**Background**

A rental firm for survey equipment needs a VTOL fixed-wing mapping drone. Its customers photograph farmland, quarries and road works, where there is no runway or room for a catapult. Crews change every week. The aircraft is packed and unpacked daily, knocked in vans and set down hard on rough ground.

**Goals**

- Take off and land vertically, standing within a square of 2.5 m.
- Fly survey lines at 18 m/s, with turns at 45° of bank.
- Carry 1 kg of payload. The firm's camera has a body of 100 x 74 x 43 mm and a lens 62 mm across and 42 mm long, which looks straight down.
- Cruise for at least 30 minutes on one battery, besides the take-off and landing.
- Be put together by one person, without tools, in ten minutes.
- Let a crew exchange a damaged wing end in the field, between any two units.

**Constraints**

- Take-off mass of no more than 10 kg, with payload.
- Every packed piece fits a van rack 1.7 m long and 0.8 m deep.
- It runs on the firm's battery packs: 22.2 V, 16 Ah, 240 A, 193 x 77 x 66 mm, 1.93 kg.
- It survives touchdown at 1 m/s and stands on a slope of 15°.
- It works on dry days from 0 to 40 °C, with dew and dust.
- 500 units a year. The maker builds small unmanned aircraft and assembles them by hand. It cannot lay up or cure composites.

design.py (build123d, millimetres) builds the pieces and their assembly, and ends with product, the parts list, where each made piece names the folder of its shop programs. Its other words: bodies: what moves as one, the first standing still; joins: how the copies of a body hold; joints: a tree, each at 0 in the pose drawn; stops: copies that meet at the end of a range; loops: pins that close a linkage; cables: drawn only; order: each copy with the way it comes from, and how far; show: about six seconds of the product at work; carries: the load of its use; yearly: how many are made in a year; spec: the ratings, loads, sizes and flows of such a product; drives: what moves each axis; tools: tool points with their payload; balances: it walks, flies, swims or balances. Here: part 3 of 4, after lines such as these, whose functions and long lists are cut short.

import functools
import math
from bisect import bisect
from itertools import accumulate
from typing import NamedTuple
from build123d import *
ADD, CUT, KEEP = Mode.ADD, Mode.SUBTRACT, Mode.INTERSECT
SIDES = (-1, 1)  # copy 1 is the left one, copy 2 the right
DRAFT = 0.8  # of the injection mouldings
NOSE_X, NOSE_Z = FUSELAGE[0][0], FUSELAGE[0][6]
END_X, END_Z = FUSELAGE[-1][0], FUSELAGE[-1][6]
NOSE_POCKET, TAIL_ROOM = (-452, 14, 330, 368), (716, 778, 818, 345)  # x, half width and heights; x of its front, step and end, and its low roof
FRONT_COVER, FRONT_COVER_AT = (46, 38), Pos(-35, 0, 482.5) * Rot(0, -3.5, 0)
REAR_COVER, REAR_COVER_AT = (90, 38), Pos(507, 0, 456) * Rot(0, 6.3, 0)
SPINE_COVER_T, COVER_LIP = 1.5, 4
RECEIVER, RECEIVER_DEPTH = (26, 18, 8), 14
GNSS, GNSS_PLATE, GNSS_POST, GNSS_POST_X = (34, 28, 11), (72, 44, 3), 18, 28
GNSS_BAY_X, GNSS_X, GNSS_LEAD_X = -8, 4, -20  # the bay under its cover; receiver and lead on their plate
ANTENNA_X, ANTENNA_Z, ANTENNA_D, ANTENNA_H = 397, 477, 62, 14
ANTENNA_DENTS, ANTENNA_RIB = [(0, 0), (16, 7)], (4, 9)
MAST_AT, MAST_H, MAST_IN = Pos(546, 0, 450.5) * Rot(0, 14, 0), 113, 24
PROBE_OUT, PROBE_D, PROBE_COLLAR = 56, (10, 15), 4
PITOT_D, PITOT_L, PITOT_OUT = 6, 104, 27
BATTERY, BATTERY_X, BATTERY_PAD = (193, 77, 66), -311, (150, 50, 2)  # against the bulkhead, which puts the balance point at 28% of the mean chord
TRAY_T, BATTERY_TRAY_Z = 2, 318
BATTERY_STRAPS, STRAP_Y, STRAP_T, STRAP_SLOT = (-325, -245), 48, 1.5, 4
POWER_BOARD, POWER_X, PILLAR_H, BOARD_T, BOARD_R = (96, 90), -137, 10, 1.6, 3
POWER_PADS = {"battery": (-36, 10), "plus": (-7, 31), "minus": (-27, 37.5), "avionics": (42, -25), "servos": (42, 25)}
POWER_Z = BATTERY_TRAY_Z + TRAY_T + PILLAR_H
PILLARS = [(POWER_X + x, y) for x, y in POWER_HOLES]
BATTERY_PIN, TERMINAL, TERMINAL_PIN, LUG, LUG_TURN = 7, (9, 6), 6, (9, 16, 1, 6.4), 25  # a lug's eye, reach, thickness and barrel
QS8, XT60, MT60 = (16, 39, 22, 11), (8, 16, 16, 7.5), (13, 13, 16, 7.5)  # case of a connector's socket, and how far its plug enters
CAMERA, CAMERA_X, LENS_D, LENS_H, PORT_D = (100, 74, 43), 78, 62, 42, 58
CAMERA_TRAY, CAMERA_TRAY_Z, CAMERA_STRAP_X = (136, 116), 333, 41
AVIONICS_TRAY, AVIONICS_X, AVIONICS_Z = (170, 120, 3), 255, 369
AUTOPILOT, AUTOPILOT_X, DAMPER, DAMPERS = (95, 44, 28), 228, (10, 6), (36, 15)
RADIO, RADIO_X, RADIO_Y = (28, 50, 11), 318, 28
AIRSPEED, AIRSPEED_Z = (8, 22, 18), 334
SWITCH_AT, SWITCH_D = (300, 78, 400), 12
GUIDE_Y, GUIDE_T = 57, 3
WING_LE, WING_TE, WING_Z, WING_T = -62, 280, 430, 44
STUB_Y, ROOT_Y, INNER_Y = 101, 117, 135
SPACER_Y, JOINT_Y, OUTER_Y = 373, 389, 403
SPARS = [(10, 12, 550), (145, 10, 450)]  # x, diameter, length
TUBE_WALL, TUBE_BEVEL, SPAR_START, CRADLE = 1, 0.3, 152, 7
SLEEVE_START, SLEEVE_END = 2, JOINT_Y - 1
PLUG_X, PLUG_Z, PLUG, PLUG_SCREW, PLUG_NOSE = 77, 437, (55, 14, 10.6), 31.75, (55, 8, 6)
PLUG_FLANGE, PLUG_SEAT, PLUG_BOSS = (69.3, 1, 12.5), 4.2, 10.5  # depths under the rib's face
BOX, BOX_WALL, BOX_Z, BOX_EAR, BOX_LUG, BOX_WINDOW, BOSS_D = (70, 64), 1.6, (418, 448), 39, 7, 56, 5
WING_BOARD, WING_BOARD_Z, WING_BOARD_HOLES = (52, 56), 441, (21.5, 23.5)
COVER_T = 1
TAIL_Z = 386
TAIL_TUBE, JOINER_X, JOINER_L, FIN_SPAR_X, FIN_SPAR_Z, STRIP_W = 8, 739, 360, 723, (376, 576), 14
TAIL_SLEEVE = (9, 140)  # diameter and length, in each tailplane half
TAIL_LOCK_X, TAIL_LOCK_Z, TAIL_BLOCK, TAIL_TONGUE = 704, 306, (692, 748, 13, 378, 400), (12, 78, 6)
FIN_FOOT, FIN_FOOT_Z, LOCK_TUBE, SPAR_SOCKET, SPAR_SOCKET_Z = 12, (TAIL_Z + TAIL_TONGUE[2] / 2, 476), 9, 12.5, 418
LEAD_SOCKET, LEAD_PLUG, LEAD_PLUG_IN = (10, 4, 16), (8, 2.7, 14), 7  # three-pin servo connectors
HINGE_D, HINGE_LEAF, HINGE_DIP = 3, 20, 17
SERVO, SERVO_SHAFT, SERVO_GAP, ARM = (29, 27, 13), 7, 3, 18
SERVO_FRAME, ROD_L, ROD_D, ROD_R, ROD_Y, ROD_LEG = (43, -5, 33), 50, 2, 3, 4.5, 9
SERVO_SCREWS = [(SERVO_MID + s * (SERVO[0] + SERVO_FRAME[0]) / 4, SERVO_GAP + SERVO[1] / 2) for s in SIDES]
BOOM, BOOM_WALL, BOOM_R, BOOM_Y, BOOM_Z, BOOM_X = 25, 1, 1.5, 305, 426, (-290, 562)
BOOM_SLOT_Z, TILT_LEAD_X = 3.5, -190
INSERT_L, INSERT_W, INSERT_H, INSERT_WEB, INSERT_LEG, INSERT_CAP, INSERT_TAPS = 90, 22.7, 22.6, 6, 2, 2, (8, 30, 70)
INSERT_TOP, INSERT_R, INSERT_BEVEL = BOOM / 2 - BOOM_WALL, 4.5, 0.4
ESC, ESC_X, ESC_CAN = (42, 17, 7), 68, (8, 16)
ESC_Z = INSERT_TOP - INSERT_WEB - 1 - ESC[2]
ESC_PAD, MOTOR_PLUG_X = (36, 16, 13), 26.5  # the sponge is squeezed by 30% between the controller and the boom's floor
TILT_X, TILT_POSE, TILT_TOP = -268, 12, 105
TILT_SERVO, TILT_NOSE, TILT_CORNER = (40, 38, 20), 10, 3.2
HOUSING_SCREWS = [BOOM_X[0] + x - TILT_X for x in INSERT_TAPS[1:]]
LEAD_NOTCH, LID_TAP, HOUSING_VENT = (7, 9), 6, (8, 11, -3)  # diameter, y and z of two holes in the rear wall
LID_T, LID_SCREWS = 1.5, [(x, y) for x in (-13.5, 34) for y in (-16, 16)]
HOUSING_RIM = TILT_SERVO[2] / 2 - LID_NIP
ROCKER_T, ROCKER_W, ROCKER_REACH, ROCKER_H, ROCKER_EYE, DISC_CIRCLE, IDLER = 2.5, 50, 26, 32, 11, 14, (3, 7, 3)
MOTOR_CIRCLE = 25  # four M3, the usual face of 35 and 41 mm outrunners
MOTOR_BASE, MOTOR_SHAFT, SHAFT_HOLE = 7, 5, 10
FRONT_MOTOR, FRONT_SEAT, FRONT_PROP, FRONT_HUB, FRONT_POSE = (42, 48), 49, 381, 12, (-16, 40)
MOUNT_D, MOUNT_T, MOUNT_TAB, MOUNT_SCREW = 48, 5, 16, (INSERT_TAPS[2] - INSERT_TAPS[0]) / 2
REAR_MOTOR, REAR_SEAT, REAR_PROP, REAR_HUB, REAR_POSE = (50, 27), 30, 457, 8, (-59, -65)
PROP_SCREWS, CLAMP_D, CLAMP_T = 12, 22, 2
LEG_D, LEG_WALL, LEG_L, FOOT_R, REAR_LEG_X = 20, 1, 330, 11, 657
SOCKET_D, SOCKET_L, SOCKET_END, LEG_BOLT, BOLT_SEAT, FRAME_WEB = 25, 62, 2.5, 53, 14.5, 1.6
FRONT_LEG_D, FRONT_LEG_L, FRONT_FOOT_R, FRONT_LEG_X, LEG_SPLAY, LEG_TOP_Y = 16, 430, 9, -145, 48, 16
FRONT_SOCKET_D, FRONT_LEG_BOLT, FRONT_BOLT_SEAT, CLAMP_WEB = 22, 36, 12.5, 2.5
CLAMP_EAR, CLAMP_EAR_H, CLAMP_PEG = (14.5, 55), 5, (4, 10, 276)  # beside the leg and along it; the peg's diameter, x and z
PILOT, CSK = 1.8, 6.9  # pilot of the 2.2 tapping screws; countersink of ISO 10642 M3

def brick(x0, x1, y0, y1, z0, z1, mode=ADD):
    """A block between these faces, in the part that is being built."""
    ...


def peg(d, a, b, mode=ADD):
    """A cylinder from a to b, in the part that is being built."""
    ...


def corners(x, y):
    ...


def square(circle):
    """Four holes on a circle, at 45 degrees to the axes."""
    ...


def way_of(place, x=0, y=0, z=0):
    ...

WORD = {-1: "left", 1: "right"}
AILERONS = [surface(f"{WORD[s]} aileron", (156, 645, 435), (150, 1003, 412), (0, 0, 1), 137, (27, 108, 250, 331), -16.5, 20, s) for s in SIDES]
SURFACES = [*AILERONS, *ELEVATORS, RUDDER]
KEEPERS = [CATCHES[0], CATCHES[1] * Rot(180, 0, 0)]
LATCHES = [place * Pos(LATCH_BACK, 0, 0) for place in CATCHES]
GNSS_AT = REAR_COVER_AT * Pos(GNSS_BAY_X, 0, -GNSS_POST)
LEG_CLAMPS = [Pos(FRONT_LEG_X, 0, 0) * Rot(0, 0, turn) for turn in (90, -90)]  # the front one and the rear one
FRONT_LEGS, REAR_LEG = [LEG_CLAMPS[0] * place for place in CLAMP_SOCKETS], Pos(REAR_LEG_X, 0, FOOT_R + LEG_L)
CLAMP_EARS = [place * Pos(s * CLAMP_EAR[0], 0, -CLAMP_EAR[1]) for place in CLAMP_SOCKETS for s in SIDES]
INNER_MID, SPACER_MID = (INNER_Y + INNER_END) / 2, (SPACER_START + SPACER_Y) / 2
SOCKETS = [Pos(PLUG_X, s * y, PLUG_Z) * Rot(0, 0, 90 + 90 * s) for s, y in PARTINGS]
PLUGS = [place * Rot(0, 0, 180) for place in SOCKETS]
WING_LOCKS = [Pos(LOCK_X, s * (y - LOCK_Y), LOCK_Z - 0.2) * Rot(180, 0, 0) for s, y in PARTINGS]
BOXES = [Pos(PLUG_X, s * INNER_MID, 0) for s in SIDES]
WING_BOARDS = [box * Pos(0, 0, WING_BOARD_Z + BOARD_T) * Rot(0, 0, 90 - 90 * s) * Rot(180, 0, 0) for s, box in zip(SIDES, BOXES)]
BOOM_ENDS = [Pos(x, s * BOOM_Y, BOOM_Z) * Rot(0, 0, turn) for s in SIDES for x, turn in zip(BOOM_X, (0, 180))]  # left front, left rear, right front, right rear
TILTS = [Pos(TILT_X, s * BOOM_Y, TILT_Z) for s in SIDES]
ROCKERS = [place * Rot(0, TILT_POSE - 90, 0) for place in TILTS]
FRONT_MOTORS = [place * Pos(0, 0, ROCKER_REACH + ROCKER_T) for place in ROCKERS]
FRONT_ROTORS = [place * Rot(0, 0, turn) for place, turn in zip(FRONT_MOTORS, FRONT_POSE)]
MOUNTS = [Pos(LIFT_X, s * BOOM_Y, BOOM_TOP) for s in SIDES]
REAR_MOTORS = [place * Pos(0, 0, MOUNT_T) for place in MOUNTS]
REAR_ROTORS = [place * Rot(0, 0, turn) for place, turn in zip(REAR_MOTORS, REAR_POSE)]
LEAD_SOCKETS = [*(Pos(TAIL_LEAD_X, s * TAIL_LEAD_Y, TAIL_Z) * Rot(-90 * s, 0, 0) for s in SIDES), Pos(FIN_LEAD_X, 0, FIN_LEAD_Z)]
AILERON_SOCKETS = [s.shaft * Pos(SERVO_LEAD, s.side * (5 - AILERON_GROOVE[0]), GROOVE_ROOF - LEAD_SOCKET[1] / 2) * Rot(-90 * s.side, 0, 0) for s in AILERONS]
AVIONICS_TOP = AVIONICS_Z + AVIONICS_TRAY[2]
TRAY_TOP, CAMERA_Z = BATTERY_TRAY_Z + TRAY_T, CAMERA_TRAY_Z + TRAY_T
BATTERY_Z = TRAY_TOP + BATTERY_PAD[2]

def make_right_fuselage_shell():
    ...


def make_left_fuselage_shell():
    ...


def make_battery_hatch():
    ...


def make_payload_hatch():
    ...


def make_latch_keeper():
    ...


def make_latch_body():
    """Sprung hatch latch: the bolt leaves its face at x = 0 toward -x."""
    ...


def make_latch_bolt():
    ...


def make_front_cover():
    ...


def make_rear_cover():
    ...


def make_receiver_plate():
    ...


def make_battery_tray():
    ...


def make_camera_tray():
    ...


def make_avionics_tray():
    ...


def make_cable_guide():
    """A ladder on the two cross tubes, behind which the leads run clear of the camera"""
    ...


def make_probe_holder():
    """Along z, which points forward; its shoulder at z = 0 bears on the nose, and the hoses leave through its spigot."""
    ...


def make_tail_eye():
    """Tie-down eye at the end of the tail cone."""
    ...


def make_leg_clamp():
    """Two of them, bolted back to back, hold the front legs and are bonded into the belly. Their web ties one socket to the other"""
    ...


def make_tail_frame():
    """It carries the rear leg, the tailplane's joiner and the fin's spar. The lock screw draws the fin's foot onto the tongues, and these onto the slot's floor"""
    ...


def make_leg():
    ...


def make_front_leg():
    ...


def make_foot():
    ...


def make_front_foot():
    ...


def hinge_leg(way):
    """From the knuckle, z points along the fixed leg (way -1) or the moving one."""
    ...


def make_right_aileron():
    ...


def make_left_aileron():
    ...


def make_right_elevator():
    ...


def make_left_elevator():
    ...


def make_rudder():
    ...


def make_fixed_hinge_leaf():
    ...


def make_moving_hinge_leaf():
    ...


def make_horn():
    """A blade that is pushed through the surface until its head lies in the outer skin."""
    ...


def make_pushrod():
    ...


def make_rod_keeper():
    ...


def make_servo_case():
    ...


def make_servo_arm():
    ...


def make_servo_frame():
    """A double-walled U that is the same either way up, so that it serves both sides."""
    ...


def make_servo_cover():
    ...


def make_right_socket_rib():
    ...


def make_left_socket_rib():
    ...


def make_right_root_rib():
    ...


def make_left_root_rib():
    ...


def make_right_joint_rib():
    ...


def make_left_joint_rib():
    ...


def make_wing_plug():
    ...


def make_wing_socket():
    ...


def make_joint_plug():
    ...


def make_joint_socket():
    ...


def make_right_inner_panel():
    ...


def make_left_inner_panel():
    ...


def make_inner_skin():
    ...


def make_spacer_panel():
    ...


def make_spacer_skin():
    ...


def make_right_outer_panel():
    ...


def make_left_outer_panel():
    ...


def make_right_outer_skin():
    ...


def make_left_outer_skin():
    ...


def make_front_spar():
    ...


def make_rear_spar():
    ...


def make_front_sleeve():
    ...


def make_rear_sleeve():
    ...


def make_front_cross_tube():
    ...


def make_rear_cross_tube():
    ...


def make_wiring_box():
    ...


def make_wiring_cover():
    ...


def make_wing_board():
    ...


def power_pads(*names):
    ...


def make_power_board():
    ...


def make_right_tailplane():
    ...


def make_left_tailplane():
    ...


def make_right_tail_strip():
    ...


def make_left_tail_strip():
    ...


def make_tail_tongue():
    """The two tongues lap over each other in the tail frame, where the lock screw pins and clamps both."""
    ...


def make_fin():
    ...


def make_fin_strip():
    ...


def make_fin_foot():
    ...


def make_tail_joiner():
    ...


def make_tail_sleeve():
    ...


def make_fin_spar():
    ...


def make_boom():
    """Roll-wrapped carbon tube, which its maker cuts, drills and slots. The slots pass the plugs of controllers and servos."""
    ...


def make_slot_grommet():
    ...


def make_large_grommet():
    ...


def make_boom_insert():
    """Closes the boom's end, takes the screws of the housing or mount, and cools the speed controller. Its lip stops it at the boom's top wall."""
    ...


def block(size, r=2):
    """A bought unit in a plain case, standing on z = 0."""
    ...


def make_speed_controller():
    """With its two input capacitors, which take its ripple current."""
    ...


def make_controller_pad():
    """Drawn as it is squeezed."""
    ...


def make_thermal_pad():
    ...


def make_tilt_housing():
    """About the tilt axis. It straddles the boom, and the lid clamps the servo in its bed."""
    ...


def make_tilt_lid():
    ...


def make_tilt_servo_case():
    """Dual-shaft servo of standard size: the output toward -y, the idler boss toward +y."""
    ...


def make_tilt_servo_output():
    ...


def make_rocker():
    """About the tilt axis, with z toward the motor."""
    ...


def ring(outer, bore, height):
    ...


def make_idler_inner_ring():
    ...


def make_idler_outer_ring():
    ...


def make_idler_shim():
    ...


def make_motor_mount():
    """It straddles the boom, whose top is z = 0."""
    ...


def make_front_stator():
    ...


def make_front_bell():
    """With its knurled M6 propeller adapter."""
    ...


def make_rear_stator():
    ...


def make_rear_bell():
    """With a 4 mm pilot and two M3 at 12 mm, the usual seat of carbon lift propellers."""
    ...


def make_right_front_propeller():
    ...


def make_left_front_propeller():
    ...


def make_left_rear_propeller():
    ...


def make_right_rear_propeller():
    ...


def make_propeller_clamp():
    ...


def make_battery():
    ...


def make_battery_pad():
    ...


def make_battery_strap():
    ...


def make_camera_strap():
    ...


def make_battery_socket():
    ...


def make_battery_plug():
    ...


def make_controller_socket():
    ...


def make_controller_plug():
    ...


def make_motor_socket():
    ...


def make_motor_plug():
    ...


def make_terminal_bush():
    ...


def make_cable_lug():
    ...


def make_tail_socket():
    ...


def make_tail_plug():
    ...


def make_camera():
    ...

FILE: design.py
def make_autopilot():
    length, width, height = AUTOPILOT
    with BuildPart() as autopilot:
        add(block((length, width, 16), 3))
        add(block((38, 38, height), 4))
    return autopilot.part


def make_damper():
    with BuildPart() as damper:
        peg(DAMPER[0], (0, 0, 0), (0, 0, DAMPER[1]))
    return damper.part


def make_telemetry_radio():
    return block(RADIO)


def make_control_receiver():
    return block(RECEIVER)


def make_satellite_receiver():
    with BuildPart() as module:
        add(block((*GNSS[:2], 5)))
        add(block((25, 25, GNSS[2])))
    return module.part


def make_airspeed_sensor():
    return block(AIRSPEED, 1)


def make_survey_antenna():
    with BuildPart() as antenna:
        peg(ANTENNA_D, (0, 0, 0), (0, 0, ANTENNA_H))
        fillet(antenna.edges().group_by(Axis.Z)[-1], 5)
        peg(7.9, (0, 0, -10), (0, 0, 0))
        for x, y in ANTENNA_DENTS:
            peg(6, (x, y, ANTENNA_H - 1), (x, y, ANTENNA_H), CUT)
        width, length = ANTENNA_RIB
        brick(-width / 2, width / 2, -ANTENNA_D / 2 - 0.5, length - ANTENNA_D / 2, 0, ANTENNA_H + 0.5)
    return antenna.part


def make_mast():
    with BuildPart() as mast:
        with BuildSketch(Plane.XZ):
            Polygon((0, -MAST_IN), (4, -MAST_IN), (4, 0), (7, 0), (7, 28), (6, 30), (5.5, MAST_H - 18), (3, MAST_H - 14), (3, MAST_H - 1), (2, MAST_H), (0, MAST_H), align=None)
        revolve(axis=Axis.Z)
    return mast.part


def make_pitot():
    with BuildPart() as pitot:
        peg(PITOT_D, (0, 0, -PITOT_L), (0, 0, 0))
        fillet(pitot.edges().group_by(Axis.Z)[-1], 1.8)
        peg(2, (0, 0, -PITOT_L), (0, 0, 0), CUT)
        peg(1, (0, -PITOT_D, -12), (0, PITOT_D, -12), CUT)
    return pitot.part


def make_safety_switch():
    with BuildPart() as switch:
        peg(SWITCH_D, (0, 0, -18), (0, 0, 0))
        peg(SWITCH_D + 3, (0, 0, 0), (0, 0, 2))
        peg(SWITCH_D - 3, (0, 0, 0), (0, 0, 4))
    return switch.part


def pillar(height):
    with BuildPart() as part:
        with BuildSketch():
            RegularPolygon(2.75, 6, major_radius=False)
            Circle(1.5, mode=CUT)
        extrude(amount=height)
    return part.part


def make_board_pillar():
    return pillar(PILLAR_H)


def make_cover_post():
    return pillar(GNSS_POST)


def screw(d, length, head_d, head_h, key=0.0, dome=False):
    """The face that bears lies on z = 0, the shank below it."""
    with BuildPart() as part:
        peg(head_d, (0, 0, 0), (0, 0, head_h))
        if dome:
            fillet(part.edges().group_by(Axis.Z)[-1], head_h * 0.75)
        peg(d, (0, 0, -length), (0, 0, 0))
        if key:
            with BuildSketch(Plane.XY.offset(head_h)):
                RegularPolygon(key / 2, 6, major_radius=False)
            extrude(amount=-head_h * 0.6, mode=CUT)
    return part.part


def cap_screw(d, length):
    return screw(d, length, {2: 3.8, 3: 5.5}[d], d, {2: 1.5, 3: 2.5}[d])


def button_screw(d, length):
    return screw(d, length, 1.9 * d, 0.55 * d, {2.5: 1.5, 3: 2, 4: 2.5}[d], True)


def make_countersunk_screw():
    with BuildPart() as part:
        with BuildSketch(Plane.XZ):
            Polygon((0, -10), (1.5, -10), (1.5, -1.86), (3.36, 0), (0, 0), align=None)
        revolve(axis=Axis.Z)
        with BuildSketch():
            RegularPolygon(1, 6, major_radius=False)
        extrude(amount=-1.3, mode=CUT)
    return part.part


def tapping_screw(length):
    with BuildPart() as part:
        add(screw(2.2, length, 4.2, 1.8, dome=True))
        chamfer(part.edges().group_by(Axis.Z)[0], 0.9)
        brick(-1.1, 1.1, -0.25, 0.25, 0.8, 2, CUT)
        brick(-0.25, 0.25, -1.1, 1.1, 0.8, 2, CUT)
    return part.part


def lock_nut(d, flats, metal, height):
    with BuildPart() as nut:
        with BuildSketch():
            RegularPolygon(flats / 2, 6, major_radius=False)
        extrude(amount=metal)
        peg(flats * 0.92, (0, 0, 0), (0, 0, height))
        peg(d, (0, 0, 0), (0, 0, height), CUT)
    return nut.part


def brass_insert(d, length):
    with BuildPart() as insert:
        peg(d + 1, (0, 0, -length), (0, 0, 0))
        peg(d, (0, 0, -length), (0, 0, 0), CUT)
    return insert.part


def make_wing_thumb_screw():
    return screw(3, 10, 12, 4)


def make_tail_thumb_screw():
    return screw(4, 90, 16, 6)


# ---------------------------------------------------------------- assembly

def copies(piece, places):
    return [place * piece for place in places]


def each(places, *offsets):
    return [place * offset for place in places for offset in offsets]


HERE = Location()
DOWN, TO_LEFT, TO_RIGHT, FORWARD = Rot(180, 0, 0), Rot(90, 0, 0), Rot(-90, 0, 0), Rot(0, -90, 0)  # where a piece's z points
SUNK = CSK / 2 - 3.36  # a countersunk head under its face
PROBE_AT = Pos(NOSE_X, 0, NOSE_Z) * FORWARD
RECEIVER_AT = FRONT_COVER_AT * Pos(-5, 0, -RECEIVER_DEPTH)
POWER_POSTS = [Pos(x, y, TRAY_TOP) for x, y in PILLARS]
POWER_AT = Pos(POWER_X, 0, POWER_Z + BOARD_T)
BATTERY_SOCKET = POWER_AT * Pos(POWER_PADS["battery"][0], 0, 0)
TERMINALS = [POWER_AT * Pos(x, y, 0) * Rot(0, 0, math.copysign(LUG_TURN, y)) for x, y in power_pads("plus", "minus")]
LUGS = each(TERMINALS, Pos(0, 0, TERMINAL[1]))
LEAD_PLUGS, AILERON_PLUGS = (each(places, Pos(0, 0, LEAD_SOCKET[2] - LEAD_PLUG_IN)) for places in (LEAD_SOCKETS, AILERON_SOCKETS))
COVER_POSTS = [GNSS_AT * Pos(s * GNSS_POST_X, 0, 0) for s in SIDES]
AUTOPILOT_Z = AVIONICS_TOP + DAMPER[1]
HINGES = [s.frame * Pos(0, y, 0) for s in SURFACES for y in s.hinges]
SERVO_FLOORS = [s.shaft * Pos(0, 0, -SERVO[2] / 2 - COVER_T / 2) for s in SURFACES]
PLUG_SCREWS = [Pos(s * PLUG_SCREW, PLUG_SEAT - PLUG_FLANGE[1], 0) * TO_LEFT for s in SIDES]
BOOMS = [Pos(0, s * BOOM_Y, BOOM_Z) for s in SIDES]
IN_WALL = Pos(0, 0, (BOOM - BOOM_WALL) / 2)
SLOT_GROMMETS = each(BOOMS, *(Pos(PLUG_X, 0, BOOM_SLOT_Z) * turn * IN_WALL for turn in (TO_LEFT, TO_RIGHT)))
LARGE_GROMMETS = each(BOOMS, Pos(TILT_LEAD_X, 0, 0) * IN_WALL)
MOTOR_SOCKETS = each(BOOM_ENDS, Pos(MOTOR_PLUG_X + MT60[2], 0, INSERT_TOP - INSERT_WEB - MT60[0] / 2) * FORWARD)
CONTROLLER_SOCKETS = [box * Pos(way * (BOX[0] / 2 - BOX_WALL), 0, BOX_Z[0]) * Rot(0, -way * DRAFT, 0) * Pos(-way * XT60[0] / 2, -s * 12, WING_Z - BOX_Z[0]) * Rot(-90 * s, 0, 0)
                      for s, box in zip(SIDES, BOXES) for way in SIDES]  # on the boxes' end walls, in the order of the booms' ends
MOTOR_PLUGS, CONTROLLER_PLUGS = each(MOTOR_SOCKETS, Pos(0, 0, MT60[2])), each(CONTROLLER_SOCKETS, Pos(0, 0, XT60[2]))
CLAMP_BOLTS = [LEG_CLAMPS[0] * place for place in CLAMP_EARS]
IDLERS = each(ROCKERS, Pos(0, ROCKER_W / 2, 0) * TO_RIGHT)

if __name__ == "__main__":
    cover_screw, long_screw, csk_screw = tapping_screw(6.5), cap_screw(3, 16), make_countersunk_screw()
    button, short_button, mount_screw, nut = button_screw(3, 8), button_screw(3, 6), cap_screw(3, 10), lock_nut(3, 5.5, 2.9, 4)
    assembly = Compound(children=[
        HERE * make_right_fuselage_shell(),  # Right fuselage shell-1
        HERE * make_left_fuselage_shell(),  # Left fuselage shell-1
        HERE * make_battery_hatch(),  # Battery hatch-1
        HERE * make_payload_hatch(),  # Payload hatch-1
        *copies(make_latch_keeper(), KEEPERS),  # Latch keeper
        *copies(make_latch_body(), LATCHES),  # Latch body
        *copies(make_latch_bolt(), LATCHES),  # Latch bolt
        Pos(SPARS[0][0], 0, WING_Z) * make_front_cross_tube(),  # Front cross tube-1
        Pos(SPARS[1][0], 0, WING_Z) * make_rear_cross_tube(),  # Rear cross tube-1
        *copies(make_cable_guide(), [Pos(0, s * GUIDE_Y + GUIDE_T / 2, WING_Z) * TO_LEFT for s in SIDES]),  # Cable guide
        PROBE_AT * make_probe_holder(),  # Probe holder-1
        PROBE_AT * Pos(0, 0, PROBE_OUT + PITOT_OUT) * make_pitot(),  # Pitot tube-1
        Pos(NOSE_POCKET[0] + AIRSPEED[0] / 2, 0, AIRSPEED_Z) * make_airspeed_sensor(),  # Airspeed sensor-1
        Pos(0, 0, BATTERY_TRAY_Z) * make_battery_tray(),  # Battery tray-1
        Pos(BATTERY_X, 0, TRAY_TOP) * make_battery_pad(),  # Battery pad-1
        Pos(BATTERY_X, 0, BATTERY_Z) * make_battery(),  # Battery-1
        *copies(make_battery_strap(), [Pos(x, 0, BATTERY_TRAY_Z) for x in BATTERY_STRAPS]),  # Battery strap
        BATTERY_SOCKET * make_battery_socket(),  # Battery socket-1
        BATTERY_SOCKET * Pos(0, 0, QS8[2]) * make_battery_plug(),  # Battery plug-1
        Pos(POWER_X, 0, POWER_Z) * make_power_board(),  # Power board-1
        *copies(make_board_pillar(), POWER_POSTS),  # Board pillar
        *copies(short_button, each(POWER_POSTS, Pos(0, 0, -TRAY_T) * DOWN)),  # Pillar screw
        *copies(short_button, each(POWER_POSTS, Pos(0, 0, PILLAR_H + BOARD_T))),  # Board screw
        *copies(make_terminal_bush(), TERMINALS),  # Terminal bush
        *copies(make_cable_lug(), LUGS),  # Cable lug
        *copies(button_screw(4, 6), each(LUGS, Pos(0, 0, LUG[2]))),  # Terminal screw
        Pos(CAMERA_X, 0, CAMERA_TRAY_Z) * make_camera_tray(),  # Camera tray-1
        Pos(CAMERA_X, 0, CAMERA_Z) * make_camera(),  # Camera-1
        *copies(make_camera_strap(), [Pos(CAMERA_X + s * CAMERA_STRAP_X, 0, CAMERA_TRAY_Z) for s in SIDES]),  # Camera strap
        Pos(AVIONICS_X, 0, AVIONICS_Z) * make_avionics_tray(),  # Avionics tray-1
        *copies(make_damper(), [Pos(AUTOPILOT_X + x, y, AVIONICS_TOP) for x, y in corners(*DAMPERS)]),  # Damper
        Pos(AUTOPILOT_X, 0, AUTOPILOT_Z) * make_autopilot(),  # Autopilot-1
        Pos(RADIO_X, RADIO_Y, AVIONICS_TOP) * make_telemetry_radio(),  # Telemetry radio-1
        Pos(RADIO_X, -RADIO_Y, AVIONICS_TOP) * block(RADIO, 3),  # Survey receiver-1
        Pos(*SWITCH_AT) * TO_RIGHT * make_safety_switch(),  # Safety switch-1
        RECEIVER_AT * make_control_receiver(),  # Control receiver-1
        FRONT_COVER_AT * make_front_cover(),  # Front cover-1
        Pos(ANTENNA_X, 0, ANTENNA_Z) * make_survey_antenna(),  # Survey antenna-1
        GNSS_AT * Pos(0, 0, -GNSS_PLATE[2]) * make_receiver_plate(),  # Receiver plate-1
        GNSS_AT * Pos(GNSS_X, 0, 0) * make_satellite_receiver(),  # Satellite receiver-1
        *copies(make_cover_post(), COVER_POSTS),  # Cover post
        *copies(button, each(COVER_POSTS, Pos(0, 0, -GNSS_PLATE[2]) * DOWN, Pos(0, 0, GNSS_POST + SPINE_COVER_T))),  # Post screw
        REAR_COVER_AT * make_rear_cover(),  # Rear cover-1
        MAST_AT * make_mast(),  # Antenna mast-1
        Pos(END_X, 0, END_Z) * make_tail_eye(),  # Tail eye-1
        *copies(make_leg_clamp(), LEG_CLAMPS),  # Leg clamp
        *copies(long_screw, each(CLAMP_BOLTS, Pos(0, CLAMP_EAR_H, 0) * TO_RIGHT)),  # Clamp bolt
        *copies(nut, each(CLAMP_BOLTS, Pos(0, -CLAMP_EAR_H, 0) * TO_LEFT)),  # Clamp nut

        *copies(make_front_leg(), FRONT_LEGS),  # Front leg
        *copies(make_front_foot(), each(FRONT_LEGS, Pos(0, 0, -FRONT_LEG_L))),  # Front foot
        *copies(cap_screw(3, 30), each(FRONT_LEGS, Pos(0, FRONT_BOLT_SEAT, -FRONT_LEG_BOLT) * TO_RIGHT)),  # Front leg bolt
        *copies(nut, each(FRONT_LEGS, Pos(0, -FRONT_BOLT_SEAT, -FRONT_LEG_BOLT) * TO_LEFT)),  # Front leg nut
        HERE * make_tail_frame(),  # Tail frame-1
        REAR_LEG * make_leg(),  # Leg-1
        REAR_LEG * Pos(0, 0, -LEG_L) * make_foot(),  # Foot-1
        REAR_LEG * Pos(0, BOLT_SEAT, -LEG_BOLT) * TO_RIGHT * cap_screw(3, 35),  # Leg bolt-1
        REAR_LEG * Pos(0, -BOLT_SEAT, -LEG_BOLT) * TO_LEFT * nut,  # Leg nut-1

        *copies(make_left_socket_rib(), [Pos(0, -y, 0) for y in (ROOT_Y, JOINT_Y)]),  # Left socket rib
        *copies(make_right_socket_rib(), [Pos(0, y, 0) for y in (ROOT_Y, JOINT_Y)]),  # Right socket rib
        Pos(0, -ROOT_Y, 0) * make_left_root_rib(),  # Left root rib-1
        Pos(0, ROOT_Y, 0) * make_right_root_rib(),  # Right root rib-1
        Pos(0, -JOINT_Y, 0) * make_left_joint_rib(),  # Left joint rib-1
        Pos(0, JOINT_Y, 0) * make_right_joint_rib(),  # Right joint rib-1
        *copies(make_wing_socket(), SOCKETS[::2]),  # Wing socket
        *copies(make_joint_socket(), SOCKETS[1::2]),  # Joint socket
        *copies(make_wing_plug(), PLUGS[::2]),  # Wing plug
        *copies(make_joint_plug(), PLUGS[1::2]),  # Joint plug
        *copies(cover_screw, each(SOCKETS, *PLUG_SCREWS)),  # Socket screw
        *copies(cover_screw, each(PLUGS, *PLUG_SCREWS)),  # Plug screw
        *copies(brass_insert(3, 4), WING_LOCKS),  # Rib insert
        *copies(make_wing_thumb_screw(), WING_LOCKS),  # Wing thumb screw
        *copies(make_front_sleeve(), [Pos(SPARS[0][0], s * (SLEEVE_START + SLEEVE_END) / 2, WING_Z) for s in SIDES]),  # Front sleeve
        *copies(make_rear_sleeve(), [Pos(SPARS[1][0], s * (SLEEVE_START + SLEEVE_END) / 2, WING_Z) for s in SIDES]),  # Rear sleeve
        Pos(0, -INNER_MID, 0) * make_left_inner_panel(),  # Left inner panel-1
        Pos(0, INNER_MID, 0) * make_right_inner_panel(),  # Right inner panel-1
        *copies(make_inner_skin(), [Pos(0, s * INNER_MID, 0) for s in SIDES]),  # Inner skin
        *copies(make_spacer_panel(), [Pos(0, s * SPACER_MID, 0) for s in SIDES]),  # Spacer panel
        *copies(make_spacer_skin(), [Pos(0, s * SPACER_MID, 0) for s in SIDES]),  # Spacer skin
        *copies(make_wiring_box(), BOXES),  # Wiring box
        *copies(make_wing_board(), WING_BOARDS),  # Wing board
        *copies(cover_screw, each(WING_BOARDS, *(Pos(x, y, BOARD_T) for x, y in corners(*WING_BOARD_HOLES)))),  # Wing board screw
        *copies(make_controller_socket(), CONTROLLER_SOCKETS),  # Controller socket
        *copies(make_controller_plug(), CONTROLLER_PLUGS),  # Controller plug
        *copies(make_wiring_cover(), each(BOXES, Pos(0, 0, BOX_Z[0] - COVER_T))),  # Wiring cover
        *copies(cover_screw, each(BOXES, *(Pos(s * BOX_EAR, 0, BOX_Z[0] - COVER_T) * DOWN for s in SIDES))),  # Wiring cover screw
        HERE * make_left_outer_panel(),  # Left outer panel-1
        HERE * make_right_outer_panel(),  # Right outer panel-1
        HERE * make_left_outer_skin(),  # Left outer skin-1
        HERE * make_right_outer_skin(),  # Right outer skin-1
        *copies(make_front_spar(), [Pos(SPARS[0][0], s * (SPAR_START + SPARS[0][2] / 2), WING_Z) for s in SIDES]),  # Front spar
        *copies(make_rear_spar(), [Pos(SPARS[1][0], s * (SPAR_START + SPARS[1][2] / 2), WING_Z) for s in SIDES]),  # Rear spar
        *copies(make_tail_socket(), AILERON_SOCKETS),  # Aileron socket
        *copies(make_tail_plug(), AILERON_PLUGS),  # Aileron plug

        Pos(JOINER_X, 0, TAIL_Z) * make_tail_joiner(),  # Tail joiner-1
        *copies(make_tail_socket(), LEAD_SOCKETS),  # Tail socket
        *copies(make_tail_plug(), LEAD_PLUGS),  # Tail plug
        HERE * make_left_tailplane(),  # Left tailplane-1
        HERE * make_right_tailplane(),  # Right tailplane-1
        HERE * make_left_tail_strip(),  # Left tail strip-1
        HERE * make_right_tail_strip(),  # Right tail strip-1
        *copies(make_tail_sleeve(), [Pos(JOINER_X, s * (JOINER_L + 1 - TAIL_SLEEVE[1]) / 2, TAIL_Z) for s in SIDES]),  # Tail sleeve
        *copies(make_tail_tongue(), [Pos(TAIL_LOCK_X, 0, TAIL_Z) * turn for turn in (DOWN, HERE)]),  # Tail tongue
        HERE * make_fin(),  # Fin-1
        HERE * make_fin_strip(),  # Fin strip-1
        Pos(FIN_SPAR_X, 0, sum(FIN_SPAR_Z) / 2) * TO_LEFT * make_fin_spar(),  # Fin spar-1
        Pos(TAIL_LOCK_X, 0, FIN_FOOT_Z[0]) * make_fin_foot(),  # Fin foot-1
        Pos(TAIL_LOCK_X, 0, FIN_FOOT_Z[0]) * DOWN * brass_insert(4, 6),  # Fin insert-1
        Pos(TAIL_LOCK_X, 0, TAIL_LOCK_Z) * DOWN * make_tail_thumb_screw(),  # Tail thumb screw-1

        HERE * make_left_aileron(),  # Left aileron-1
        HERE * make_right_aileron(),  # Right aileron-1
        HERE * make_left_elevator(),  # Left elevator-1
        HERE * make_right_elevator(),  # Right elevator-1
        HERE * make_rudder(),  # Rudder-1
        *copies(make_fixed_hinge_leaf(), HINGES),  # Fixed hinge leaf
        *copies(make_moving_hinge_leaf(), HINGES),  # Moving hinge leaf
        *copies(make_horn(), [s.frame for s in SURFACES]),  # Horn
        *copies(make_servo_frame(), [s.servo for s in SURFACES]),  # Servo frame
        *copies(make_servo_case(), [s.servo for s in SURFACES]),  # Servo case
        *copies(make_servo_arm(), [s.shaft * Rot(0, 0, 90 - 90 * s.side) for s in SURFACES]),  # Servo arm
        *copies(make_servo_cover(), [place * Rot(90 - 90 * s.side, 0, 0) for s, place in zip(SURFACES, SERVO_FLOORS)]),  # Servo cover
        *copies(cover_screw, [place * Pos(x, y * s.side, -COVER_T / 2) * DOWN for s, place in zip(SURFACES, SERVO_FLOORS) for x, y in SERVO_SCREWS]),  # Servo cover screw
        *copies(make_pushrod(), [s.rod for s in SURFACES]),  # Pushrod
        *copies(make_rod_keeper(), each([s.rod for s in SURFACES], HERE, Pos(ROD_L, 0, 0))),  # Rod keeper

        *copies(make_boom(), BOOMS),  # Boom
        *copies(make_slot_grommet(), SLOT_GROMMETS),  # Slot grommet
        *copies(make_large_grommet(), LARGE_GROMMETS),  # Large grommet
        *copies(make_boom_insert(), BOOM_ENDS),  # Boom insert
        *copies(make_thermal_pad(), each(BOOM_ENDS, Pos(ESC_X, 0, ESC_Z + ESC[2]))),  # Thermal pad
        *copies(make_speed_controller(), each(BOOM_ENDS, Pos(ESC_X, 0, ESC_Z))),  # Speed controller
        *copies(make_controller_pad(), each(BOOM_ENDS, Pos(ESC_X, 0, -INSERT_TOP))),  # Controller pad
        *copies(make_motor_socket(), MOTOR_SOCKETS),  # Motor socket
        *copies(make_motor_plug(), MOTOR_PLUGS),  # Motor plug
        *copies(make_tilt_housing(), TILTS),  # Tilt housing
        *copies(csk_screw, each(TILTS, Pos(HOUSING_SCREWS[0], 0, -TILT_SERVO[2] / 2 - SUNK))),  # Housing screw
        *copies(mount_screw, each(TILTS, Pos(HOUSING_SCREWS[1], 0, -TILT_SERVO[2] / 2))),  # Tab screw
        *copies(make_tilt_servo_case(), TILTS),  # Tilt servo case
        *copies(make_tilt_servo_output(), ROCKERS),  # Tilt servo output
        *copies(make_tilt_lid(), each(TILTS, Pos(0, 0, TILT_SERVO[2] / 2))),  # Tilt lid
        *copies(cap_screw(2, 6), each(TILTS, *(Pos(x, y, TILT_SERVO[2] / 2 + LID_T) for x, y in LID_SCREWS))),  # Lid screw
        *copies(make_rocker(), ROCKERS),  # Rocker
        *copies(button_screw(2.5, 5), each(ROCKERS, *(Pos(x, -ROCKER_W / 2 - ROCKER_T, z) * TO_LEFT for x, z in square(DISC_CIRCLE)))),  # Disc screw
        *copies(make_idler_inner_ring(), IDLERS),  # Idler inner ring
        *copies(make_idler_outer_ring(), IDLERS),  # Idler outer ring
        *copies(make_idler_shim(), each(IDLERS, Pos(0, 0, IDLER[2]))),  # Idler shim
        *copies(button, each(IDLERS, Pos(0, 0, IDLER[2] + 0.5))),  # Idler screw
        *copies(make_front_stator(), FRONT_MOTORS),  # Front stator
        *copies(button, each(FRONT_MOTORS, *(Pos(x, y, -ROCKER_T) * DOWN for x, y in square(MOTOR_CIRCLE)))),  # Front motor screw
        *copies(make_front_bell(), FRONT_ROTORS),  # Front bell
        FRONT_ROTORS[0] * Pos(0, 0, FRONT_SEAT) * make_left_front_propeller(),  # Left front propeller-1
        FRONT_ROTORS[1] * Pos(0, 0, FRONT_SEAT) * make_right_front_propeller(),  # Right front propeller-1
        *copies(ring(12, 6.4, 1.6), each(FRONT_ROTORS, Pos(0, 0, FRONT_SEAT + FRONT_HUB))),  # Propeller washer
        *copies(lock_nut(6, 10, 5.2, 7), each(FRONT_ROTORS, Pos(0, 0, FRONT_SEAT + FRONT_HUB + 1.6))),  # Propeller nut
        *copies(make_motor_mount(), MOUNTS),  # Motor mount
        *copies(mount_screw, each(REAR_MOTORS, *(Pos(s * MOUNT_SCREW, 0, 0) for s in SIDES))),  # Mount screw
        *copies(make_rear_stator(), REAR_MOTORS),  # Rear stator
        *copies(csk_screw, each(MOUNTS, *(Pos(x, y, SUNK) * DOWN for x, y in square(MOTOR_CIRCLE)))),  # Rear motor screw
        *copies(make_rear_bell(), REAR_ROTORS),  # Rear bell
        REAR_ROTORS[0] * Pos(0, 0, REAR_SEAT) * make_left_rear_propeller(),  # Left rear propeller-1
        REAR_ROTORS[1] * Pos(0, 0, REAR_SEAT) * make_right_rear_propeller(),  # Right rear propeller-1
        *copies(make_propeller_clamp(), each(REAR_ROTORS, Pos(0, 0, REAR_SEAT + REAR_HUB))),  # Propeller clamp
        *copies(long_screw, each(REAR_ROTORS, *(Pos(s * PROP_SCREWS / 2, 0, REAR_SEAT + REAR_HUB + CLAMP_T) for s in SIDES))),  # Propeller screw
    ])


# ---------------------------------------------------------------- pieces

def xyz(v):
    return [round(c, 4) for c in Vector(v)]


def group_of(name, i, count):
    """The i-th set of count copies."""
    return [f"{name}-{(i - 1) * count + k}" for k in range(1, count + 1)]


def thread(d, a, b, male=False):
    return {"male": male, "d": d, "pitch": {2: 0.4, 2.5: 0.45, 3: 0.5, 4: 0.7, 6: 1}[d], "from": xyz(a), "to": xyz(b)}


def made(names, material, finish):
    return {name: {"folder": name.lower().replace(" ", "_"), "material": material, "finish": finish} for name in names}


def bought(what, material, finish, grams, *threads):
    return {"bought": what, "material": material, "finish": finish, "grams": grams, **({"threads": list(threads)} if threads else {})}


def standard(what, *names):
    return {name: {"bought": what} for name in names}


def handed(*names):
    return [f"{side} {name}" for name in names for side in ("Left", "Right")]


def carbon(size, grams):
    return bought(f"carbon-fibre tube {size}", "carbon fibre", "black plastic", grams)


BLACK, GREY, WHITE = "black plastic", "#5c5e64 plastic", "#eeeeee plastic"
LATCH_UNIT, HINGE_UNIT = "sprung hatch latch, 3 mm bolt", "barbed nylon hinge point 3 x 40, with steel pin"
SERVO_UNIT = "metal-geared servo 29 x 13 x 31, 0.4 N m, 7.4 V, with arm"
TILT_UNIT = "dual-shaft servo 40 x 20 x 38, 30 kg cm, 7.4 V, with 25-tooth output disc"
VOLTS, FRONT_KV, REAR_KV, FRONT_AMPS, REAR_AMPS = 22.2, 430, 340, 56, 36  # rpm/V, and what each motor draws with its propeller at full throttle
WING_AMPS = FRONT_AMPS + REAR_AMPS
FRONT_UNIT = f"brushless outrunner motor 3525, {FRONT_KV} rpm/V, 22.2 V 60 A, with knurled M6 propeller adapter and leads 108 to 116 mm long"
REAR_UNIT = f"brushless outrunner motor 4112, {REAR_KV} rpm/V, 22.2 V 40 A"
MOTOR_TAPS = [thread(3, (x, y, 0), (x, y, MOTOR_BASE - 1)) for x, y in square(MOTOR_CIRCLE)]

PIECES = {
    **made([*handed("fuselage shell", "inner panel", "outer panel", "outer skin", "aileron", "tailplane", "tail strip", "elevator"),
            "Battery hatch", "Payload hatch", "Inner skin", "Spacer panel", "Spacer skin", "Fin", "Fin strip", "Rudder"], "foam", WHITE),
    **made(handed("socket rib", "root rib", "joint rib"), "PA6-GF30", GREY),
    **made(["Horn", "Leg clamp"], "PA6-GF30", BLACK),
    **made(["Servo frame", "Wiring box"], "ABS", BLACK),
    **made(["Tail frame", "Tail tongue", "Fin foot"], "PA12", BLACK),
    **made(["Latch keeper", "Tail eye"], "PA12", WHITE),
    **made(["Front cover", "Rear cover"], "ABS", GREY),
    **made(["Servo cover", "Wiring cover", "Cable guide"], "ABS", BLACK),
    **made(["Battery tray", "Camera tray"], "PC", BLACK),
    **made(["Avionics tray", "Receiver plate"], "plywood", "plywood"),
    **made(["Front leg"], "aluminium 7075-T6", "aluminium"),
    **made(["Leg"], "aluminium 6063-T6", "aluminium"),
    **made(["Boom insert", "Motor mount"], "aluminium 6061-T6", "black paint"),
    **made(["Tilt housing", "Probe holder"], "aluminium 6061-T6", "aluminium"),
    **made(["Rocker", "Tilt lid"], "aluminium 5052-H32", "aluminium"),
    **made(["Propeller clamp"], "aluminium 5052-H32", "black paint"),
    **made(["Pushrod"], "stainless steel 304", "stainless steel"),
    **made(["Power board", "Wing board"], "FR4", "green plastic"),
    "Front spar": carbon("12 x 10 x 550", 29), "Rear spar": carbon("10 x 8 x 450", 20),
    "Front sleeve": carbon("14 x 12.2 x 386", 22), "Rear sleeve": carbon("12 x 10.5 x 386", 16),
    "Front cross tube": carbon("16 x 14.2 x 229", 15), "Rear cross tube": carbon("14 x 12.5 x 229", 11),
    "Tail joiner": carbon("8 x 6 x 360", 12), "Tail sleeve": carbon("9 x 8.1 x 140", 2.6), "Fin spar": carbon("8 x 6 x 200", 7),
    "Boom": carbon("25 x 25 x 1, square, 852 long", 123),
    "Foot": bought("domed barbed plug foot for tube 20 x 1", "rubber EPDM", "black rubber", 7),
    "Front foot": bought("domed barbed plug foot for tube 16 x 1", "rubber EPDM", "black rubber", 4),
    "Latch body": bought(LATCH_UNIT, "PA6", BLACK, 2), "Latch bolt": bought(LATCH_UNIT, "steel", "blackened steel", 2),
    "Fixed hinge leaf": bought(HINGE_UNIT, "PA6", WHITE, 0.2), "Moving hinge leaf": bought(HINGE_UNIT, "PA6", WHITE, 0.2),
    "Servo case": bought(SERVO_UNIT, "PA6", BLACK, 18), "Servo arm": bought(SERVO_UNIT, "PA6", BLACK, 2),
    "Rod keeper": bought("toothed push-on retaining clip 2 x 6.5", "spring steel", "blackened steel", 0.1),
    "Tilt servo case": bought(TILT_UNIT, "aluminium", BLACK, 58, thread(3, (0, ROCKER_W / 2, 0), (0, TILT_SERVO[1] / 2 - 2, 0))),
    "Tilt servo output": bought(TILT_UNIT, "steel", "aluminium", 6, *(thread(2.5, (x, -ROCKER_W / 2, z), (x, 2.5 - ROCKER_W / 2, z)) for x, z in square(DISC_CIRCLE))),
    "Front stator": bought(FRONT_UNIT, "aluminium", "black paint", 150, *MOTOR_TAPS),
    "Front bell": bought(FRONT_UNIT, "steel", "black paint", 100, thread(6, (0, 0, FRONT_SEAT + FRONT_HUB - 2), (0, 0, FRONT_SEAT + FRONT_HUB + 11), True)),
    "Rear stator": bought(REAR_UNIT, "aluminium", "black paint", 95, *MOTOR_TAPS),
    "Rear bell": bought(REAR_UNIT, "steel", "aluminium", 60, *(thread(3, (s * PROP_SCREWS / 2, 0, REAR_SEAT), (s * PROP_SCREWS / 2, 0, REAR_SEAT - 6.8)) for s in SIDES)),
    "Left front propeller": bought("propeller 15 x 10, left-handed", "PA6-GF30", "#a9aba8 plastic", 42),
    "Right front propeller": bought("propeller 15 x 10, right-handed", "PA6-GF30", "#a9aba8 plastic", 42),
    "Left rear propeller": bought("carbon propeller 18 x 5.5, right-handed", "carbon fibre", "#47484a plastic", 36),
    "Right rear propeller": bought("carbon propeller 18 x 5.5, left-handed", "carbon fibre", "#47484a plastic", 36),
    "Slot grommet": bought("oblong cable grommet for a slot 44 x 12 in 1 mm sheet", "rubber", "black rubber", 0.7),
    "Large grommet": bought("cable grommet 10.5 x 13 for 1 mm sheet", "rubber", "black rubber", 0.3),
    "Speed controller": bought("brushless speed controller 60 A, 22.2 V, with two low-ESR input capacitors 470 uF 50 V", "FR4", BLACK, 20),
    "Controller pad": bought("self-adhesive sponge pad 36 x 16 x 13", "silicone foam", "grey rubber", 2),
    "Controller socket": bought("XT60 connector, 60 A, live half", "PA6", "yellow plastic", 3.5),
    "Controller plug": bought("XT60 connector, 60 A, load half", "PA6", "yellow plastic", 3.5),
    "Motor socket": bought("MT60 three-pole connector, 60 A, live half", "PA6", "yellow plastic", 4),
    "Motor plug": bought("MT60 three-pole connector, 60 A, load half", "PA6", "yellow plastic", 4),
    "Thermal pad": bought("self-adhesive thermal pad 38 x 16 x 1", "silicone", "grey rubber", 1.5),
    "Wing socket": bought("combination D-sub socket 13W6, 6 x 40 A and 7 x 5 A", "PA6", BLACK, 26),
    "Wing plug": bought("combination D-sub plug 13W6, 6 x 40 A and 7 x 5 A", "PA6", BLACK, 26),
    "Joint socket": bought("combination D-sub socket 13W6, 7 x 5 A, without power contacts", "PA6", BLACK, 13),
    "Joint plug": bought("combination D-sub plug 13W6, 7 x 5 A, without power contacts", "PA6", BLACK, 13),
    "Battery": bought("lithium-polymer battery pack 6S, 22.2 V 16 Ah 15 C, with protection board and thermistor", "ABS", "#2b3550 plastic", 1930),
    "Battery strap": bought("hook-and-loop strap 20 x 400", "fabric", "black rubber", 7),
    "Battery pad": bought("self-adhesive hook-and-loop pad 150 x 50, both halves", "fabric", "black rubber", 6),
    "Camera strap": bought("hook-and-loop strap 12 x 280", "fabric", "black rubber", 3),
    "Battery socket": bought("QS8 anti-spark connector, 8 mm contacts, 150 A, 300 A peak, board half", "PA6", BLACK, 20),
    "Battery plug": bought("QS8 anti-spark connector, 8 mm contacts, 150 A, 300 A peak, cable half", "PA6", BLACK, 20),
    "Terminal bush": bought("solder-in screw terminal M4, 100 A", "brass", "tin", 3, thread(4, (0, 0, TERMINAL[1]), (0, 0, -BOARD_T))),
    "Cable lug": bought("crimp ring lug M4 for 6 mm2", "copper", "tin", 1.8),
    **{f"{where} socket": bought("three-pin servo connector, 3 A, shrouded half", "PA6", BLACK, 0.6) for where in ("Tail", "Aileron")},
    **{f"{where} plug": bought("three-pin servo connector, 3 A, cable half", "PA6", BLACK, 0.4) for where in ("Tail", "Aileron")},
    "Camera": bought("full-frame mapping camera with 35 mm lens and its own cell", "aluminium", BLACK, 420),
    "Autopilot": bought("autopilot with inertial sensors and barometer, 14 outputs, 5 V 2.5 W", "aluminium", BLACK, 73),
    "Damper": bought("self-adhesive gel damper 10 x 6", "silicone", "grey rubber", 0.6),
    "Telemetry radio": bought("telemetry radio 915 MHz, 5 V 1 W", "ABS", BLACK, 22),
    "Survey receiver": bought("RTK satellite receiver, 5 V 0.6 W", "ABS", GREY, 22),
    "Control receiver": bought("radio-control receiver 2.4 GHz, 5 V 0.3 W", "ABS", BLACK, 5),
    "Satellite receiver": bought("satellite receiver with compass, 5 V 0.3 W", "FR4", "green plastic", 16),
    "Airspeed sensor": bought("differential pressure sensor, 5 V 0.02 W", "FR4", "green plastic", 4),
    "Survey antenna": bought("multi-band satellite antenna, 62 mm", "ABS", "#38393b plastic", 45),
    "Antenna mast": bought("whip antenna 915 MHz with SMA bulkhead", "ABS", BLACK, 14),
    "Pitot tube": bought("pitot-static tube 6 x 104", "aluminium", "aluminium", 7),
    "Safety switch": bought("push-button safety switch, 12 mm, 3.3 V", "steel", "stainless steel", 7),
    "Board pillar": bought("hexagon pillar M3 x 10, tapped through", "aluminium", "aluminium", 0.5, thread(3, (0, 0, 0), (0, 0, PILLAR_H))),
    "Cover post": bought("hexagon pillar M3 x 18, tapped through", "aluminium", "aluminium", 0.9, thread(3, (0, 0, 0), (0, 0, GNSS_POST))),
    "Idler shim": bought("bearing shim 3 x 4.3 x 0.5", "stainless steel", "stainless steel", 0.03),
    "Wing thumb screw": bought("knurled thumb screw M3 x 10, with locking patch", "stainless steel", "blackened steel", 4, thread(3, (0, 0, 0), (0, 0, -10), True)),
    "Tail thumb screw": bought("knurled thumb screw M4 x 90, with locking patch", "stainless steel", "blackened steel", 13, thread(4, (0, 0, -65), (0, 0, -90), True)),
    **standard("BEARING 683", "Idler inner ring", "Idler outer ring"),
    **standard("TAPPING 2.2x6.5", "Socket screw", "Plug screw", "Wing board screw", "Wiring cover screw", "Servo cover screw"),
    # Machine screws without a locking nut are set with medium thread locker
    **standard("ISO4762 M2x6", "Lid screw"), **standard("ISO4762 M3x10", "Tab screw", "Mount screw"),
    **standard("ISO4762 M3x16", "Propeller screw", "Clamp bolt"), **standard("ISO4762 M3x30", "Front leg bolt"), **standard("ISO4762 M3x35", "Leg bolt"),
    **standard("ISO7380 M3x6", "Pillar screw", "Board screw"), **standard("ISO7380 M4x6", "Terminal screw"),
    **standard("ISO7380 M2.5x5", "Disc screw"), **standard("ISO7380 M3x8", "Post screw", "Idler screw", "Front motor screw"),
    **standard("ISO10642 M3x10", "Housing screw", "Rear motor screw"),
    **standard("ISO10511 M3", "Leg nut", "Front leg nut", "Clamp nut"), **standard("ISO7040 M6", "Propeller nut"), **standard("ISO7089 M6", "Propeller washer"),
    **standard("INSERT M3x4", "Rib insert"), **standard("INSERT M4x6", "Fin insert"),
}
PIECES["Boom insert"]["threads"] = [thread(3, (x, 0, INSERT_TOP), (x, 0, INSERT_TOP - INSERT_WEB)) for x in INSERT_TAPS]
PIECES["Tilt housing"]["threads"] = [thread(2, (x, y, HOUSING_RIM), (x, y, HOUSING_RIM - LID_TAP)) for x, y in LID_SCREWS]

# ---------------------------------------------------------------- bodies, joints, joins and order

BODIES, JOINTS, JOINS, LOOPS, DRIVES, STOPS = {"frame": []}, [], [], [], [], []
UP, UNDER, FROM_LEFT, AHEAD, BEHIND = (0, 0, 1), (0, 0, -1), (0, -1, 0), (-1, 0, 0), (1, 0, 0)
SHELLS = ["Left fuselage shell-1", "Right fuselage shell-1"]


def put(names, way=None, travel=30, **words):
    step = {"put": [names] if isinstance(names, str) else list(names), **words}
    return {**step, "from": xyz(way), "travel": travel} if way is not None else step


def aside(name, steps, way, travel):
    """Built on the bench, then brought in as one."""
    return [{"group": name, "steps": steps}, put("@" + name, way, travel)]


def join(how, one, *others):
    JOINS.extend([one, other, how] for other in others)


def hinge(name, on, moves, place, axis, **words):
    JOINTS.append({"name": name, "type": "hinge", "on": on, "moves": moves, "at": xyz(place.position), "axis": xyz(way_of(place, *axis)), **words})


def fit_surface(i, panel):
    """Hinges, surface, servo and rod of the i-th control surface."""
    s = SURFACES[i - 1]
    first = sum(len(other.hinges) for other in SURFACES[:i - 1])
    fixed, moving = ([f"{leaf} hinge leaf-{first + k + 1}" for k in range(len(s.hinges))] for leaf in ("Fixed", "Moving"))
    flap, keepers = f"{s.name.capitalize()}-1", group_of("Rod keeper", i, 2)
    BODIES[s.name] = [flap, f"Horn-{i}", *moving]
    BODIES[f"{s.name} arm"] = [f"Servo arm-{i}"]
    BODIES[f"{s.name} rod"] = [f"Pushrod-{i}", *keepers]
    hinge(s.name, "frame", s.name, s.frame, (0, 1, 0), range=[-s.throw, s.throw])
    hinge(f"{s.name} servo", "frame", f"{s.name} arm", s.shaft, (0, 1, 0))
    hinge(f"{s.name} rod", f"{s.name} arm", f"{s.name} rod", s.arm_pin, (0, 1, 0))
    LOOPS.append({"between": [f"{s.name} rod", s.name], "at": xyz(s.horn_pin.position), "axis": xyz(way_of(s.frame, 0, 1, 0))})
    DRIVES.append({"joint": s.name, "by": [f"Servo case-{i}", f"Servo arm-{i}"], "rated": 0.16, "peak": 0.45, "speed": 280, "brake": False})
    join("glue", panel, f"Servo frame-{i}", *fixed)
    join("glue", flap, f"Horn-{i}", *moving)
    join("clamp", f"Pushrod-{i}", *keepers)
    out, under, along = way_of(s.frame, 0, 0, 1), way_of(s.frame, 0, 0, -1), way_of(s.frame, 0, s.side, 0)
    ahead, aft = (way_of(s.frame * hinge_leg(way), 0, 0, 1) for way in SIDES)
    return [put(f"Servo frame-{i}", under), put([f"Servo case-{i}", f"Servo arm-{i}"], under), put(f"Servo cover-{i}", under),
            put(group_of("Servo cover screw", i, 2), under), *(put(pair, -ahead, HINGE_LEAF + 5) for pair in zip(fixed, moving)),
            put(flap, aft, HINGE_LEAF + 5), put(f"Horn-{i}", out, 40), put(f"Pushrod-{i}", along, 12), put(keepers, -along, 4)]


def connector_copy(i, half):
    """At the i-th parting."""
    return f"{'Wing' if i % 2 else 'Joint'} {half}-{(i + 1) // 2}"


def fit_socket_rib(i, copy):
    """The rib, and then the i-th socket, come from outboard."""
    out = way_of(SOCKETS[i - 1], 0, -1, 0)
    join("press", copy, f"Rib insert-{i}")  # the knurled insert is melted in
    return [*aside(f"socket rib {i}", [put(copy), put(f"Rib insert-{i}", UNDER, 10)], out, 30), put(connector_copy(i, "socket"), out), put(group_of("Socket screw", i, 2), out)]


def fit_plug_rib(i, copy, travel):
    inboard = way_of(PLUGS[i - 1], 0, -1, 0)
    return [put(copy, inboard, travel), put(connector_copy(i, "plug"), inboard), put(group_of("Plug screw", i, 2), inboard)]


def fit_connector(name, i, place, holder, way):
    """The halves are plugged together, and the socket is taped to its holder."""
    socket, plug = f"{name} socket-{i}", f"{name} plug-{i}"
    join("glue", holder, socket)
    join("press", socket, plug)  # held by its sprung contacts
    return aside(f"{name.lower()} connector {i}", [put(socket), put(plug, way_of(place, 0, 0, 1), 12)], way, 30)


def fit_boom(i, s):
    side, rocker = WORD[s], ROCKERS[i - 1]
    ahead, right = way_of(rocker, 0, 0, 1), Vector(0, 1, 0)
    front_screws, disc_screws = group_of("Front motor screw", i, 4), group_of("Disc screw", i, 4)
    BODIES[f"{side} rocker"] = [f"Rocker-{i}", f"Tilt servo output-{i}", f"Idler outer ring-{i}", f"Front stator-{i}", *front_screws, *disc_screws]
    BODIES[f"{side} front rotor"] = [f"Front bell-{i}", f"{side.capitalize()} front propeller-1", f"Propeller washer-{i}", f"Propeller nut-{i}"]
    BODIES[f"{side} rear rotor"] = [f"Rear bell-{i}", f"{side.capitalize()} rear propeller-1", f"Propeller clamp-{i}", *group_of("Propeller screw", i, 2)]
    hinge(f"{side} tilt", "frame", f"{side} rocker", TILTS[i - 1], (0, 1, 0), range=[-TILT_POSE, TILT_TOP - TILT_POSE])
    hinge(f"{side} front rotor", f"{side} rocker", f"{side} front rotor", FRONT_MOTORS[i - 1], (0, 0, 1))
    hinge(f"{side} rear rotor", "frame", f"{side} rear rotor", REAR_MOTORS[i - 1], (0, 0, 1))
    DRIVES.extend([{"joint": f"{side} tilt", "by": [f"Tilt servo case-{i}", f"Tilt servo output-{i}"], "rated": 1, "peak": 2.9, "speed": 300, "brake": False},
                   {"joint": f"{side} front rotor", "by": [f"Front stator-{i}", f"Front bell-{i}"], "rated": 0.98, "peak": 1.24, "speed": round(6 * FRONT_KV * VOLTS), "brake": False},
                   {"joint": f"{side} rear rotor", "by": [f"Rear stator-{i}", f"Rear bell-{i}"], "rated": 0.75, "peak": 1, "speed": round(6 * REAR_KV * VOLTS), "brake": False}])
    join("glue", f"Rocker-{i}", f"Idler outer ring-{i}")
    steps = [put(f"Boom-{i}"), put(f"Large grommet-{i}", UP, 5)]
    for k, way in ((2 * i - 1, AHEAD), (2 * i, BEHIND)):
        join("glue", f"Thermal pad-{k}", f"Boom insert-{k}", f"Speed controller-{k}")
        join("glue", f"Controller pad-{k}", f"Speed controller-{k}")
        controller = [put(f"Boom insert-{k}"), put(f"Thermal pad-{k}", UNDER), put(f"Speed controller-{k}", UNDER), put(f"Controller pad-{k}", UNDER),
                      *fit_connector("Motor", k, MOTOR_SOCKETS[k - 1], f"Boom insert-{k}", UNDER)]
        steps += [put(f"Slot grommet-{k}", way_of(SLOT_GROMMETS[k - 1], 0, 0, 1), 5), *aside(f"controller {k}", controller, way, INSERT_L + ESC_CAN[1] + 5)]
    return [*steps, put(f"Tilt housing-{i}", UP), put([f"Housing screw-{i}", f"Tab screw-{i}"], UP, 40),
            put([f"Tilt servo case-{i}", f"Tilt servo output-{i}"], UP), put(f"Tilt lid-{i}", UP), put(group_of("Lid screw", i, 4), UP),
            *aside(f"{side} front motor", [put([f"Front stator-{i}", f"Front bell-{i}"]), put(f"Rocker-{i}", -ahead), put(front_screws, -ahead, 12)], ahead, 50),
            put(disc_screws, -right, 10), put([f"Idler inner ring-{i}", f"Idler outer ring-{i}"], right, 10), put(f"Idler shim-{i}", right, 10), put(f"Idler screw-{i}", right, 15),
            *aside(f"{side} rear motor", [put([f"Rear stator-{i}", f"Rear bell-{i}"]), put(f"Motor mount-{i}", UNDER), put(group_of("Rear motor screw", i, 4), UNDER)], UP, 30),
            put(group_of("Mount screw", i, 2), UP, 50)]


def fit_centre_section(i, s):
    side, out = WORD[s].capitalize(), Vector(0, s, 0)
    sleeves, panel, root, joint = [f"Front sleeve-{i}", f"Rear sleeve-{i}"], f"{side} inner panel-1", f"{side} root rib-1", f"{side} socket rib-2"
    for copy in (f"Boom-{i}", panel, f"Spacer panel-{i}", root, joint):
        join("glue", copy, *sleeves)
    join("glue", panel, f"Inner skin-{i}", f"Wiring box-{i}", root, f"Boom-{i}")
    join("glue", f"Spacer panel-{i}", f"Spacer skin-{i}", joint, f"Boom-{i}")
    steps = [*fit_boom(i, s), put(sleeves, -out, 110), put([panel, f"Spacer panel-{i}"], UP, 40), put([f"Inner skin-{i}", f"Spacer skin-{i}"], UNDER),
             *aside(f"wiring box {i}", [put(f"Wiring box-{i}"), put(f"Wing board-{i}", UNDER), put(group_of("Wing board screw", i, 4), UNDER, 35)], UNDER, 40),
             *fit_plug_rib(2 * i - 1, root, INNER_Y + 10), *fit_socket_rib(2 * i, joint),
             *(step for k in (2 * i - 1, 2 * i) for step in fit_connector("Controller", k, CONTROLLER_SOCKETS[k - 1], f"Wiring box-{i}", UNDER)),
             put(f"Wiring cover-{i}", UNDER), put(group_of("Wiring cover screw", i, 2), UNDER)]
    return [*aside(f"{WORD[s]} centre section", steps, out, ROOT_Y + 10), put(f"Wing thumb screw-{2 * i - 1}", UNDER, 15)]


def fit_outer_wing(i, s):
    side = WORD[s].capitalize()
    spars, panel, lower, joint = [f"Front spar-{i}", f"Rear spar-{i}"], f"{side} outer panel-1", f"{side} outer skin-1", f"{side} joint rib-1"
    join("glue", panel, lower, joint, *spars)
    for copy in (lower, joint):
        join("glue", copy, *spars)
    steps = [put(panel), put(spars, UNDER, 50), put(lower, UNDER, 40), *fit_plug_rib(2 * i, joint, OUTER_Y - SPAR_START + 10), *fit_surface(i, panel),
             *fit_connector("Aileron", i, AILERON_SOCKETS[i - 1], panel, way_of(AILERONS[i - 1].frame, 0, 0, -1))]
    return [*aside(f"{WORD[s]} outer wing", steps, (0, s, 0), OUTER_Y - SPAR_START), put(f"Wing thumb screw-{2 * i}", UNDER, 15)]


def fit_tail():
    """Each panel carries its servo's plug, which finds its socket as the panel slides home."""
    steps = []
    for i, place in enumerate(LEAD_SOCKETS, 1):
        join("glue", SHELLS[i > 1], f"Tail socket-{i}")
        steps.append(put(f"Tail socket-{i}", way_of(place, 0, 0, 1), 40))
    for i, s in enumerate(SIDES, 1):
        panel, strip = (f"{WORD[s].capitalize()} {name}-1" for name in ("tailplane", "tail strip"))
        join("glue", panel, strip, f"Tail sleeve-{i}", f"Tail tongue-{i}", f"Tail plug-{i}")
        half = [put(panel), put([f"Tail sleeve-{i}", f"Tail tongue-{i}", f"Tail plug-{i}"], UNDER), put(strip, UNDER), *fit_surface(2 + i, panel)]
        steps += aside(f"{WORD[s]} tail", half, (0, s, 0), JOINER_L / 2 + 20)
    join("glue", "Fin-1", "Fin spar-1", "Fin foot-1", "Fin strip-1", "Tail plug-3")
    join("press", "Fin foot-1", "Fin insert-1")  # the knurled insert is melted in
    fin = [put("Fin-1"), put(["Fin spar-1", "Fin foot-1", "Tail plug-3"], (0, 1, 0)), put("Fin insert-1", UNDER, 10), put("Fin strip-1", (0, 1, 0)), *fit_surface(5, "Fin-1")]
    return [*steps, *aside("fin", fin, UP, 110), put("Tail thumb screw-1", UNDER, 110)]
